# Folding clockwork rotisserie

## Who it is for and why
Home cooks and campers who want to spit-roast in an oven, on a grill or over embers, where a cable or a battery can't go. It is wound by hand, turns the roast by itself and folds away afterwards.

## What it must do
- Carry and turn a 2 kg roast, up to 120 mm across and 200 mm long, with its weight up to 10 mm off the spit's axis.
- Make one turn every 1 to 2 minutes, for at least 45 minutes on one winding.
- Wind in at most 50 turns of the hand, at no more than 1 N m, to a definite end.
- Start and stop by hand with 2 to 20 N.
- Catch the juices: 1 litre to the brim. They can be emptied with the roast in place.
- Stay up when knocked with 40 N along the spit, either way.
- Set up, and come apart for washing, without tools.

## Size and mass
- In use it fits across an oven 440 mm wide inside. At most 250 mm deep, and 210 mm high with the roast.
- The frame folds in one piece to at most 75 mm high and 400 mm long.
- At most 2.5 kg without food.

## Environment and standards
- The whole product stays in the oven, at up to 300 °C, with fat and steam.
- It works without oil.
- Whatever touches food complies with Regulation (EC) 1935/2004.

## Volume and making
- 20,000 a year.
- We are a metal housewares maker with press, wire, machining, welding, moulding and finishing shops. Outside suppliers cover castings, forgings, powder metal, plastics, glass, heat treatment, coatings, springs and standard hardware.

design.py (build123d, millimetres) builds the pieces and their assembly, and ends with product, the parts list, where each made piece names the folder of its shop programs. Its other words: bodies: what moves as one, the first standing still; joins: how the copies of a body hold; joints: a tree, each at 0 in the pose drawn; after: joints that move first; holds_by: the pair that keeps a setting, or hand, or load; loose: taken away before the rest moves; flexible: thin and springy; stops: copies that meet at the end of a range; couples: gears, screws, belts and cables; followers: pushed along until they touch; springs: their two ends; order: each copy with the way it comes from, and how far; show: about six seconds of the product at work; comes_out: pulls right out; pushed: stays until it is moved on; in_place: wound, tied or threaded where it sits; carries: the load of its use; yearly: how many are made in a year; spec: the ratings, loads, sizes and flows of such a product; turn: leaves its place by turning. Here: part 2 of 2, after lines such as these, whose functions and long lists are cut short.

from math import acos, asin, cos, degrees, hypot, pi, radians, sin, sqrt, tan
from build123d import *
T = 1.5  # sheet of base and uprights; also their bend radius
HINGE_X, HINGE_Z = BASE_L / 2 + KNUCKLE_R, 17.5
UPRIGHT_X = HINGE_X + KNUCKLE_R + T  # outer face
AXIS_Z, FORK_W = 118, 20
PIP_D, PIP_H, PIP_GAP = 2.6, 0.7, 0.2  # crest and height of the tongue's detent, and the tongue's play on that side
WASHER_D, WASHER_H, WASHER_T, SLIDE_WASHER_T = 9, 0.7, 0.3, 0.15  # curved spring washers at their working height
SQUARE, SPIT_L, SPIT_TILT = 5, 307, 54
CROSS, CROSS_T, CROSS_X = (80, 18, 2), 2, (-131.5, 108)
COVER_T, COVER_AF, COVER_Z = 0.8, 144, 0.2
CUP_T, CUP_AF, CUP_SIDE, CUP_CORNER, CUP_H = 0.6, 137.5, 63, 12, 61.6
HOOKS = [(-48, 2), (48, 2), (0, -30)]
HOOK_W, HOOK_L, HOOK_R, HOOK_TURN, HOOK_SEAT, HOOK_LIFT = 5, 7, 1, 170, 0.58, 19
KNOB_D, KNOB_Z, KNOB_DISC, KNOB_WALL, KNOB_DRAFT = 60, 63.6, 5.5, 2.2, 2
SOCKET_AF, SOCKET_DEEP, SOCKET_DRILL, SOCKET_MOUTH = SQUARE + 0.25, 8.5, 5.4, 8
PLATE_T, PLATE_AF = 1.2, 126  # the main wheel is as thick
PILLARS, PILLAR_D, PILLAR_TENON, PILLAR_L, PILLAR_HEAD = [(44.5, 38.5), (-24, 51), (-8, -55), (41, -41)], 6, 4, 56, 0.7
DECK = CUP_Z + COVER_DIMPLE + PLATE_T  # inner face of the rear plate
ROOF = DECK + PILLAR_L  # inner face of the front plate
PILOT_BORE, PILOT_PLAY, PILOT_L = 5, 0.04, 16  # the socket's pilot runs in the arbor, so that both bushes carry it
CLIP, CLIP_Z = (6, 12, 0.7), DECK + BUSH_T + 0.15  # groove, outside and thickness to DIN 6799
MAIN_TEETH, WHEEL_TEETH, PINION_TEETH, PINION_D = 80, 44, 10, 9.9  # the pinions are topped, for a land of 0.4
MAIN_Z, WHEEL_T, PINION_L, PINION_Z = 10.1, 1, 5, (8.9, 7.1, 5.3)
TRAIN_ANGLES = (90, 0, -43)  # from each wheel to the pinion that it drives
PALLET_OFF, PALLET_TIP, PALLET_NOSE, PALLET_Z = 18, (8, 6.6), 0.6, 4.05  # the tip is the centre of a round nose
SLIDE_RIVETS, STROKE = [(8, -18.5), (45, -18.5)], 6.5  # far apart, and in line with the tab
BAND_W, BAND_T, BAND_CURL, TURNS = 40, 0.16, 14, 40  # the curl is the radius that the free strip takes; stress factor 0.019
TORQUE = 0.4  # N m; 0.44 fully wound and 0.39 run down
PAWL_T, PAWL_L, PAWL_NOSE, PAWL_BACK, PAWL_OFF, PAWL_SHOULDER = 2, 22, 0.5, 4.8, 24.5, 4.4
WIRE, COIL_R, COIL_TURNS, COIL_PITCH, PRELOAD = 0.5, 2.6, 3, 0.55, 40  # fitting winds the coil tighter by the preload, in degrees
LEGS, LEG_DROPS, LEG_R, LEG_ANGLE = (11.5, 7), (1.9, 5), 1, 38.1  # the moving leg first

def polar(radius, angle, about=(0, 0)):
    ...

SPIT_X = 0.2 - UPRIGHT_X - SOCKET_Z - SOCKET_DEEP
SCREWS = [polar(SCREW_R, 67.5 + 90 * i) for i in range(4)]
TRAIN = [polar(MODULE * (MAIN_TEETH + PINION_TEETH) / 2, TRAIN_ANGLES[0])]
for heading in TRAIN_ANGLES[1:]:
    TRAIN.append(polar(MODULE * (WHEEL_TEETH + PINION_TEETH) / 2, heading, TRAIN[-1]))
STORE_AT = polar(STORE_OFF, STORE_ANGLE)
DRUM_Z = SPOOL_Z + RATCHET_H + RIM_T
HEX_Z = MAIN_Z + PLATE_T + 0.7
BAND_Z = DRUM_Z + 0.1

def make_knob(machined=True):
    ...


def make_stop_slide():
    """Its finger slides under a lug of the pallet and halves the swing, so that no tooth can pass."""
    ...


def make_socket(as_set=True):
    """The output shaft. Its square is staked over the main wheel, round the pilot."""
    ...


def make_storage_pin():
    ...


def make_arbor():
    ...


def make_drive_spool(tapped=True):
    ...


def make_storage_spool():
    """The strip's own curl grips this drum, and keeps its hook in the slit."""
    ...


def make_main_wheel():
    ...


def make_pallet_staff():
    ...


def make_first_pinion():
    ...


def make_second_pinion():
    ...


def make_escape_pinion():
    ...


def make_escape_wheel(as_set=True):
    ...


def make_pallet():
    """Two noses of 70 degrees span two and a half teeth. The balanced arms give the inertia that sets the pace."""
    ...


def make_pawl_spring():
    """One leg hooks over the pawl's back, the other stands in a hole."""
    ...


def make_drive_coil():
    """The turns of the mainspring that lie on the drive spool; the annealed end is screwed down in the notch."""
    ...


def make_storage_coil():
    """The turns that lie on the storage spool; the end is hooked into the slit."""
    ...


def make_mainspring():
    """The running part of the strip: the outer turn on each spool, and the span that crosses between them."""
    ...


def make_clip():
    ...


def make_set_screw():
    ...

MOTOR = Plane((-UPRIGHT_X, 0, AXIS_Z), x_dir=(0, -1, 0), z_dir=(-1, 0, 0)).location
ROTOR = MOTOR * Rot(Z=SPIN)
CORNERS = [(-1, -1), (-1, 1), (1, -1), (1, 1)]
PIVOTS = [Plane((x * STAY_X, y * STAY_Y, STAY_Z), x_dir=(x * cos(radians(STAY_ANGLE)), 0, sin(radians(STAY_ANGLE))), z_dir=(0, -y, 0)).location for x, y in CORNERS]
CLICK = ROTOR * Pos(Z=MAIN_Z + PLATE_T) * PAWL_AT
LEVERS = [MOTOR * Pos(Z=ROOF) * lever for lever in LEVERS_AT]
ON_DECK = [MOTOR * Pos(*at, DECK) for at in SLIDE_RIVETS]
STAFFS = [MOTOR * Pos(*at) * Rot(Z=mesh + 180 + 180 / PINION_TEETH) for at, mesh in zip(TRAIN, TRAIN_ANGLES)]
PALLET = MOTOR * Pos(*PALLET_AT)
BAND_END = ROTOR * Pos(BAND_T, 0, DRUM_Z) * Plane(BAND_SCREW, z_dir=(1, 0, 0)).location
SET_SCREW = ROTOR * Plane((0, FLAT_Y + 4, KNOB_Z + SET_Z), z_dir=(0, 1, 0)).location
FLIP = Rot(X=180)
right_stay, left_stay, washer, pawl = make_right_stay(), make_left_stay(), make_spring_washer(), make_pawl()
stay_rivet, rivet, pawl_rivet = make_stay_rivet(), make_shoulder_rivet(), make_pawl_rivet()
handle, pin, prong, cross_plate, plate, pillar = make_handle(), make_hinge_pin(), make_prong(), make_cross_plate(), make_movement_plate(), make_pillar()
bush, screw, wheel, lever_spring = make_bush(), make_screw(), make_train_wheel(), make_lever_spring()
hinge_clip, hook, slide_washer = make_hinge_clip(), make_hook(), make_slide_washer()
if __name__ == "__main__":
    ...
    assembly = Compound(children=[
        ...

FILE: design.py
        *[MOTOR * Pos(*at, COVER_Z) * hook for at in HOOKS],  # Hook
        *[at * screw for at in [*[MOTOR * Pos(*at, ROOF + PLATE_T + CUP_T) for at in SCREWS], BAND_END]],  # Screw
        ROTOR * Pos(Z=KNOB_Z) * make_knob(),  # Knob-1
        SET_SCREW * make_set_screw(),  # Set screw-1
        ROTOR * make_socket(),  # Socket-1
        MOTOR * Pos(Z=DECK) * make_stop_slide(),  # Stop slide-1
        *[MOTOR * Pos(Z=z) * plate for z in (DECK - PLATE_T, ROOF)],  # Movement plate

        *[MOTOR * Pos(*at, DECK) * pillar for at in PILLARS],  # Pillar
        *[MOTOR * at * bush for at in (Pos(Z=DECK), Pos(Z=ROOF) * FLIP)],  # Bush
        ROTOR * Pos(Z=CLIP_Z) * make_clip(),  # Clip-1
        ROTOR * make_arbor(),  # Arbor-1
        ROTOR * Pos(Z=DRUM_Z) * make_drive_spool(),  # Drive spool-1
        MOTOR * Pos(*STORE_AT, DRUM_Z) * make_storage_spool(),  # Storage spool-1
        MOTOR * Pos(*STORE_AT, DECK) * make_storage_pin(),  # Storage pin-1
        MOTOR * Pos(Z=BAND_Z) * make_mainspring(),  # Mainspring-1
        ROTOR * Pos(Z=BAND_Z) * make_drive_coil(),  # Drive coil-1
        MOTOR * Pos(*STORE_AT, BAND_Z) * make_storage_coil(),  # Storage coil-1
        ROTOR * Pos(Z=MAIN_Z) * make_main_wheel(),  # Main wheel-1
        *[at * pawl for at in [CLICK * Pos(Z=0.05), *[lever * Pos(Z=-0.05 - PAWL_T) for lever in LEVERS]]],  # Pawl
        *[at * pawl_rivet for at in [CLICK, *[lever * FLIP for lever in LEVERS]]],  # Pawl rivet
        CLICK * Rot(Z=LEG_ANGLE) * make_pawl_spring(),  # Pawl spring-1
        *[lever * Rot(Z=LEG_ANGLE) * lever_spring for lever in LEVERS],  # Lever spring
        STAFFS[0] * make_first_pinion(),  # First pinion-1
        STAFFS[1] * make_second_pinion(),  # Second pinion-1
        STAFFS[2] * make_escape_pinion(),  # Escape pinion-1
        *[MOTOR * Pos(*TRAIN[i], PINION_Z[i] - WHEEL_T) * Rot(Z=TRAIN_ANGLES[i + 1]) * wheel for i in (0, 1)],  # Train wheel
        MOTOR * Pos(*TRAIN[2], PINION_Z[2] - WHEEL_T) * make_escape_wheel(),  # Escape wheel-1
        PALLET * Pos(Z=PALLET_Z) * make_pallet(),  # Pallet-1
        PALLET * make_pallet_staff(),  # Pallet staff-1
    ])


def made(names, material="stainless steel 304", finish="polished stainless steel", **more):
    return {name: {"folder": name.lower().replace(" ", "_"), "material": material, "finish": finish, **more} for name in names}


def copies(name, *numbers):
    return [f"{name}-{n}" for n in numbers]


def point(place, *at):
    return list((place * Pos(*at)).position)


def hinge(name, on, place, **more):
    """A joint about the z axis of a place; it moves the body of its own name."""
    return {"name": name, "type": "hinge", "on": on, "moves": name, "at": point(place), "axis": list(place.z_axis.direction), **more}


def put(names, way, travel):
    return {"put": names, "from": way, "travel": travel}


STAYS = ["Right stay-1", "Left stay-1", "Left stay-2", "Right stay-2"]  # in the order of CORNERS
UPRIGHTS = {-1: "Motor upright-1", 1: "Spit upright-1"}
TRAIN_COPIES = [("first wheel", "First pinion-1", "Train wheel-1"), ("second wheel", "Second pinion-1", "Train wheel-2"), ("escape", "Escape pinion-1", "Escape wheel-1"),
                ("pallet", "Pallet staff-1", "Pallet-1")]
BAND = {"bought": f"constant-torque spring, strip {BAND_T} x {BAND_W}, curled to R{BAND_CURL}, {TORQUE} N m, {TURNS} turns, heat set, one end pierced and one hooked",
        "material": "stainless steel 17-7PH", "finish": "stainless steel"}
WASHER = {"material": "stainless steel 17-7PH", "finish": "stainless steel", "flexible": True}
STAY_SWING, FOLD = 118.5, 86  # the stays lie on the floor, and the uprights on their tongues
LIFT_OFF = [-sin(radians(HOOK_TURN)), 0, -cos(radians(HOOK_TURN))]  # along the legs of the hooks
OUT, IN, ABOVE = [-1, 0, 0], [1, 0, 0], [0, 0, 1]
CLICKS = [("pawl", "spit drive", CLICK, "Pawl spring-1", 1, [0, 10]), ("drive stop", "motor", LEVERS[0], "Lever spring-1", -1, [-15, 9]),
          ("storage stop", "motor", LEVERS[1], "Lever spring-2", -1, [-19, 10])]

product = {
    "name": "Folding clockwork rotisserie",
    "yearly": 20000,

    "pieces": {
        **made(["Base", "Motor upright", "Spit upright", "Right stay", "Left stay"], "stainless steel 430"),
        **made(["Back cover"]),  # 304 grows with heat almost as much as the brass plate that it is riveted to
        **made(["Handle", "Prong", "Stop slide", "Cup", "Tray"]),
        **made(["Spit", "Cross plate", "Hinge pin", "Hook"], finish="stainless steel"),
        **made(["Stay rivet", "Shoulder rivet", "Pawl rivet", "Pillar", "Storage pin", "Socket"], finish="stainless steel", set=True),
        **made(["Knob"], "aluminium A380", "blasted aluminium"),
        **made(["Arbor"], "brass C360", "brass"),  # the socket's stainless pilot runs dry in it
        **made(["Main wheel"], "stainless steel 430", "stainless steel"),
        **made(["Movement plate"], "brass C260", "brass"),
        **made(["Train wheel", "Escape wheel"], "brass C260", "brass", set=True),
        **made(["First pinion", "Second pinion", "Escape pinion", "Pallet staff", "Pawl"], "stainless steel 420", "stainless steel"),
        **made(["Pallet"], "stainless spring steel 301", "stainless steel"),  # full-hard strip
        **made(["Drive spool"], "sintered stainless steel", "stainless steel"),
        **made(["Storage spool"], "sintered bronze", "bronze"),  # with graphite, to run dry on its pin
        **made(["Pawl spring", "Lever spring"], "stainless steel 17-7PH", "stainless steel", flexible=True),  # 301 wire is good only to 250 °C
        # These three are one spiral strip: its span and the turns on each spool
        "Mainspring": {**BAND, "grams": 14, "flexible": True}, "Drive coil": {**BAND, "grams": 135}, "Storage coil": {**BAND, "grams": 156},
        "Bush": {"bought": "flanged dry-running graphite bronze bush 8 x 12 x 8, flange 16 x 2", "material": "sintered bronze", "finish": "bronze", "grams": 4.5},
        "Spring washer": {"bought": f"curved spring washer 4.2 x {WASHER_D} x {WASHER_T}, free height 0.9, 28 N at {WASHER_H}", **WASHER, "grams": 0.12},
        "Slide washer": {"bought": f"curved spring washer 4.2 x {WASHER_D} x {SLIDE_WASHER_T}, free height 0.95, 4.5 N at {WASHER_H}", **WASHER, "grams": 0.06},
        "Clip": {"bought": "DIN6799 6", "finish": "stainless steel"},
        "Hinge clip": {"bought": "DIN6799 2.3", "finish": "stainless steel"},
        "Screw": {"bought": "ISO7380 M3x5", "finish": "stainless steel"},
        "Set screw": {"bought": "ISO4026 M4x4", "finish": "stainless steel"},
    },
    "bodies": {
        "frame": ["Base-1"],
        "motor side": ["Motor upright-1", "Handle-1"],
        "motor": ["Cup-1", "Back cover-1", "Storage pin-1", "Mainspring-1", *copies("Hook", 1, 2, 3), *copies("Screw", 1, 2, 3, 4), *copies("Pillar", 1, 2, 3, 4),
                  *copies("Movement plate", 1, 2), *copies("Bush", 1, 2), *copies("Shoulder rivet", 1, 2), *copies("Slide washer", 1, 2),
                  *copies("Pawl rivet", 2, 3), *copies("Lever spring", 1, 2)],
        "spit side": ["Spit upright-1", "Handle-2"],
        **{f"stay {i}": [stay] for i, stay in enumerate(STAYS, 1)},
        "tray": ["Tray-1"],
        "spit drive": ["Socket-1", "Clip-1", "Main wheel-1", "Pawl rivet-1", "Pawl spring-1"],
        "spit": ["Spit-1", "Prong-1", "Prong-2", "Cross plate-1"],
        "far plate": ["Cross plate-2"],
        "knob": ["Knob-1", "Set screw-1", "Arbor-1", "Drive spool-1", "Drive coil-1", "Screw-5"],
        "storage": ["Storage spool-1", "Storage coil-1"],
        **{name: [staff, wheel] for name, staff, wheel in TRAIN_COPIES},
        "pawl": ["Pawl-1"], "drive stop": ["Pawl-2"], "storage stop": ["Pawl-3"],
        "stop slide": ["Stop slide-1"],
    },

    "joins": [
        ["Handle-1", "Motor upright-1", "weld"], ["Handle-2", "Spit upright-1", "weld"],  # projection welds
        *[[hook, "Back cover-1", "weld"] for hook in copies("Hook", 1, 2, 3)],  # two spot welds each
        *[[rod, "Cross plate-1", "weld"] for rod in ("Spit-1", "Prong-1", "Prong-2")],  # TIG
        *[[rivet, "Base-1", "stake"] for rivet in copies("Stay rivet", 1, 2, 3, 4)],
        *[[rivet, "Movement plate-1", "stake"] for rivet in copies("Shoulder rivet", 1, 2)],
        *[[rivet, "Movement plate-2", "stake"] for rivet in copies("Pawl rivet", 2, 3)],
        *[[pillar, plate, "stake"] for pillar in copies("Pillar", 1, 2, 3, 4) for plate in ("Back cover-1", "Movement plate-2")],
        *[["Storage pin-1", plate, "stake"] for plate in copies("Movement plate", 1, 2)],
        ["Pawl rivet-1", "Main wheel-1", "stake"], ["Socket-1", "Main wheel-1", "stake"],
        ["Bush-1", "Movement plate-1", "press"], ["Bush-2", "Movement plate-2", "press"],  # their flanges are trapped as well
        *[[staff, wheel, "press"] for _, staff, wheel in TRAIN_COPIES],
        *[[wheel, staff, "stake"] for _, staff, wheel in TRAIN_COPIES[:3]],
    ],
    "joints": [
        # A stay swings on its rivet, and rocks on its spring washer while the pip passes the upright
        *[{"name": f"stay {i}", "type": "ball", "on": "frame", "moves": f"stay {i}", "at": point(at), "axis": [0, -x, 0],
           "range": {"turn": [0, STAY_SWING], "lean": [-1.2, 1.2], "tilt": [-0.3, 0.3]}, "holds_by": [f"Spring washer-{i}", stay]}
          for i, (at, (x, _), stay) in enumerate(zip(PIVOTS, CORNERS, STAYS), 1)],
        # Both stays of an upright hold it; the upright that folds second lies on the first at 85 degrees
        {"name": "motor side", "type": "hinge", "on": "frame", "moves": "motor side", "at": [-HINGE_X, 0, HINGE_Z], "axis": [0, 1, 0], "range": [0, FOLD],
         "after": {"stay 1.turn": STAY_SWING, "stay 2.turn": STAY_SWING}, "holds_by": ["Right stay-1", "Motor upright-1"]},
        {"name": "spit side", "type": "hinge", "on": "frame", "moves": "spit side", "at": [HINGE_X, 0, HINGE_Z], "axis": [0, -1, 0], "range": [0, FOLD],
         "after": {"stay 3.turn": STAY_SWING, "stay 4.turn": STAY_SWING}, "holds_by": ["Right stay-2", "Spit upright-1"]},
        # The motor hangs by its hooks on the motor upright, and is taken off before this folds
        {"name": "motor", "type": "slide", "on": "frame", "moves": "motor", "at": [-UPRIGHT_X, 0, AXIS_Z], "axis": LIFT_OFF, "range": [0, 300], "loose": True},
        # The tray also lifts over the base's front wall and draws out under the spit, with the motor in place
        {"name": "tray", "type": "slide", "on": "frame", "moves": "tray", "at": [0, 0, T], "axis": ABOVE, "range": [0, 200], "after": {"motor": 300}, "loose": True},
        hinge("spit drive", "motor", MOTOR * Pos(Z=DECK)),
        # The spit comes out with the motor in place: its neck is lifted from the slot, then it is drawn from the socket
        {"name": "spit", "type": "slide", "on": "spit drive", "moves": "spit", "at": [SPIT_X, 0, AXIS_Z], "axis": IN, "range": [0, SOCKET_DEEP], "after": {"motor": 300}, "comes_out": True},
        {"name": "far plate", "type": "slide", "on": "spit", "moves": "far plate", "at": [CROSS_X[1], 0, AXIS_Z], "axis": IN,
         "range": [CROSS_X[0] + CROSS_T - CROSS_X[1], SPIT_X + SPIT_L - CROSS_X[1]], "after": {"motor": 300}, "comes_out": True},
        # The knob winds clockwise only, and the stop levers end its 40 turns both ways
        hinge("knob", "spit drive", MOTOR * Pos(Z=HEX_Z + PILOT_L / 2)),
        hinge("storage", "motor", MOTOR * Pos(*STORE_AT, DRUM_Z)),
        *[hinge(name, "motor", at * Pos(Z=DECK)) for name, at in zip(["first wheel", "second wheel", "escape"], STAFFS)],
        hinge("pallet", "motor", PALLET * Pos(Z=DECK), range=[-9, 9]),
        *[hinge(name, on, at, range=swing) for name, on, at, *_, swing in CLICKS],
        {"name": "stop slide", "type": "slide", "on": "motor", "moves": "stop slide", "at": point(ON_DECK[1]), "axis": [0, 1, 0], "range": [0, STROKE],
         "holds_by": ["Slide washer-2", "Stop slide-1"]},
    ],
    "stops": [
        {"joint": "motor side", "at": 0, "between": ["Motor upright-1", "Base-1"]},
        {"joint": "spit side", "at": 0, "between": ["Spit upright-1", "Base-1"]},
        *[{"joint": "stop slide", "at": at, "between": ["Stop slide-1", "Shoulder rivet-2"]} for at in (0, STROKE)],
    ],
    "couples": [
        {"follows": "first wheel", "drive": "spit drive", "ratio": -MAIN_TEETH / PINION_TEETH, "between": ["First pinion-1", "Main wheel-1"]},
        {"follows": "second wheel", "drive": "first wheel", "ratio": -WHEEL_TEETH / PINION_TEETH, "between": ["Second pinion-1", "Train wheel-1"]},
        {"follows": "escape", "drive": "second wheel", "ratio": -WHEEL_TEETH / PINION_TEETH, "between": ["Escape pinion-1", "Train wheel-2"]},
        # The strip is no endless belt: it drives the drive spool, and the ratio goes from 0.9 run down to 1.8 wound
        {"follows": "storage", "drive": "knob", "between": ["Storage coil-1", "Drive coil-1"], "belt": "Mainspring-1", "crossed": True},
    ],
    "followers": [
        *[{"joint": f"stay {i}.lean", "between": [stay, UPRIGHTS[x]], "pushed": True} for i, ((x, _), stay) in enumerate(zip(CORNERS, STAYS), 1)],
        {"joint": "pallet", "between": ["Pallet-1", "Escape wheel-1"], "pushed": True},
        {"joint": "pawl", "between": ["Pawl-1", "Drive spool-1"], "toward": -1},
        # The stop levers ride on the strip until it uncovers their spool's notch, and then drop in
        {"joint": "drive stop", "between": ["Pawl-2", "Mainspring-1"], "toward": -1},
        {"joint": "storage stop", "between": ["Pawl-3", "Mainspring-1"], "toward": -1},
    ],
    "springs": [{"copy": spring, "from": [on, point(at * Rot(Z=LEG_ANGLE), -LEGS[1], -COIL_R, -0.8 * side)],
                 "to": [name, point(at * Rot(Z=LEG_ANGLE), LEGS[0], -COIL_R, 0.6 * side)]} for name, on, at, spring, side, _ in CLICKS],
    "order": [
        {"group": "main wheel", "steps": [
            {"put": ["Main wheel-1"]}, put(["Pawl-1"], OUT, 10), put(["Pawl spring-1"], OUT, 10), put(["Pawl rivet-1"], OUT, 12)]},
        {"group": "front plate", "steps": [
            {"put": ["Movement plate-2"]}, put(["Bush-2"], IN, 12), put(copies("Pawl", 2, 3), IN, 10), put(copies("Lever spring", 1, 2), IN, 10),
            put(copies("Pawl rivet", 2, 3), IN, 12)]},
        *[{"group": name, "steps": [{"put": [staff]}, put([wheel], IN, 20)]} for name, staff, wheel in TRAIN_COPIES],
        {"group": "back cover", "steps": [{"put": ["Back cover-1"]}, put(copies("Hook", 1, 2, 3), IN, 10)]},
        {"group": "motor", "steps": [
            {"put": ["Movement plate-1"]}, put(["Bush-1"], OUT, 12), put(["Stop slide-1"], OUT, 10), put(copies("Slide washer", 1, 2), OUT, 10),
            put([*copies("Shoulder rivet", 1, 2), "Storage pin-1"], OUT, 12), put(["@back cover"], IN, 15), put(copies("Pillar", 1, 2, 3, 4), OUT, 20),
            put(["Socket-1"], IN, 45), put(["Clip-1"], [0, *polar(-1, SPIT_TILT)], 12),
            *[put([f"@{name}"], OUT, 60) for name, *_ in reversed(TRAIN_COPIES)], put(["@main wheel"], OUT, 60),
            put(["Arbor-1"], OUT, 60), put(["Drive spool-1", "Storage spool-1"], OUT, 70),
            put(["Storage coil-1"], OUT, 50),  # the whole strip goes on here as one slack coil
            put(["@front plate"], OUT, 30),  # a comb holds the staffs upright, and pins in the parking holes hold the levers back
            put(["Screw-5"], list(BAND_END.z_axis.direction), 60),  # through the strip's free end, from the side of the riveted movement
            {"put": ["Mainspring-1", "Drive coil-1"], "in_place": "wound"},
            put(["Cup-1"], OUT, 80), put(copies("Screw", 1, 2, 3, 4), OUT, 15), put(["Knob-1"], OUT, 20), put(["Set screw-1"], list(SET_SCREW.z_axis.direction), 30)]},
        {"group": "motor side", "steps": [{"put": ["Motor upright-1"]}, put(["Handle-1"], OUT, 20)]},
        {"group": "spit side", "steps": [{"put": ["Spit upright-1"]}, put(["Handle-2"], IN, 20)]},
        {"group": "spit", "steps": [
            {"put": ["Cross plate-1"]}, put(["Spit-1", "Prong-1", "Prong-2"], IN, 30), put(["Cross plate-2"], IN, 60)]},
        {"put": ["Base-1"]},
        put(["@motor side"], OUT, 20), put(["@spit side"], IN, 20),
        *[put([f"Hinge pin-{i}"], [0, -y, 0], 36) for i, (_, y) in enumerate(CORNERS, 1)],
        *[put([f"Hinge clip-{i}"], [x, 0, 0], 12) for i, (x, _) in enumerate(CORNERS, 1)],
        *[{"put": [stay], "path": [[0, -y * PIP_H, 0], [-x * 11, 0, 9], [0, -y * 20, 0]]} for stay, (x, y) in zip(STAYS, CORNERS)],
        *[put([f"{piece}-{i}"], [0, -y, 0], 15) for piece in ("Spring washer", "Stay rivet") for i, (_, y) in enumerate(CORNERS, 1)],
        put(["Tray-1"], ABOVE, 200),
        put(["@motor"], LIFT_OFF, 150),
        {**put(["@spit"], ABOVE, 120), "turn": {"at": [SPIT_X + 3, 0, AXIS_Z + 200], "axis": [0, -1, 0], "angle": 2.6}},
    ],
    "show": [{"move": {"knob": -720}, "seconds": 2}, {"move": {"spit drive": 360}, "seconds": 4, "steady": True}],
    "carries": [{"on": ["Spit-1", "Prong-1", "Prong-2"], "newtons": 23}],
    "spec": {"size": [432.5, None, 190], "grams": 2970, "run_hours": 0.87, "loads": [{"joint": "spit drive", "newton_metres": TORQUE}]},
}
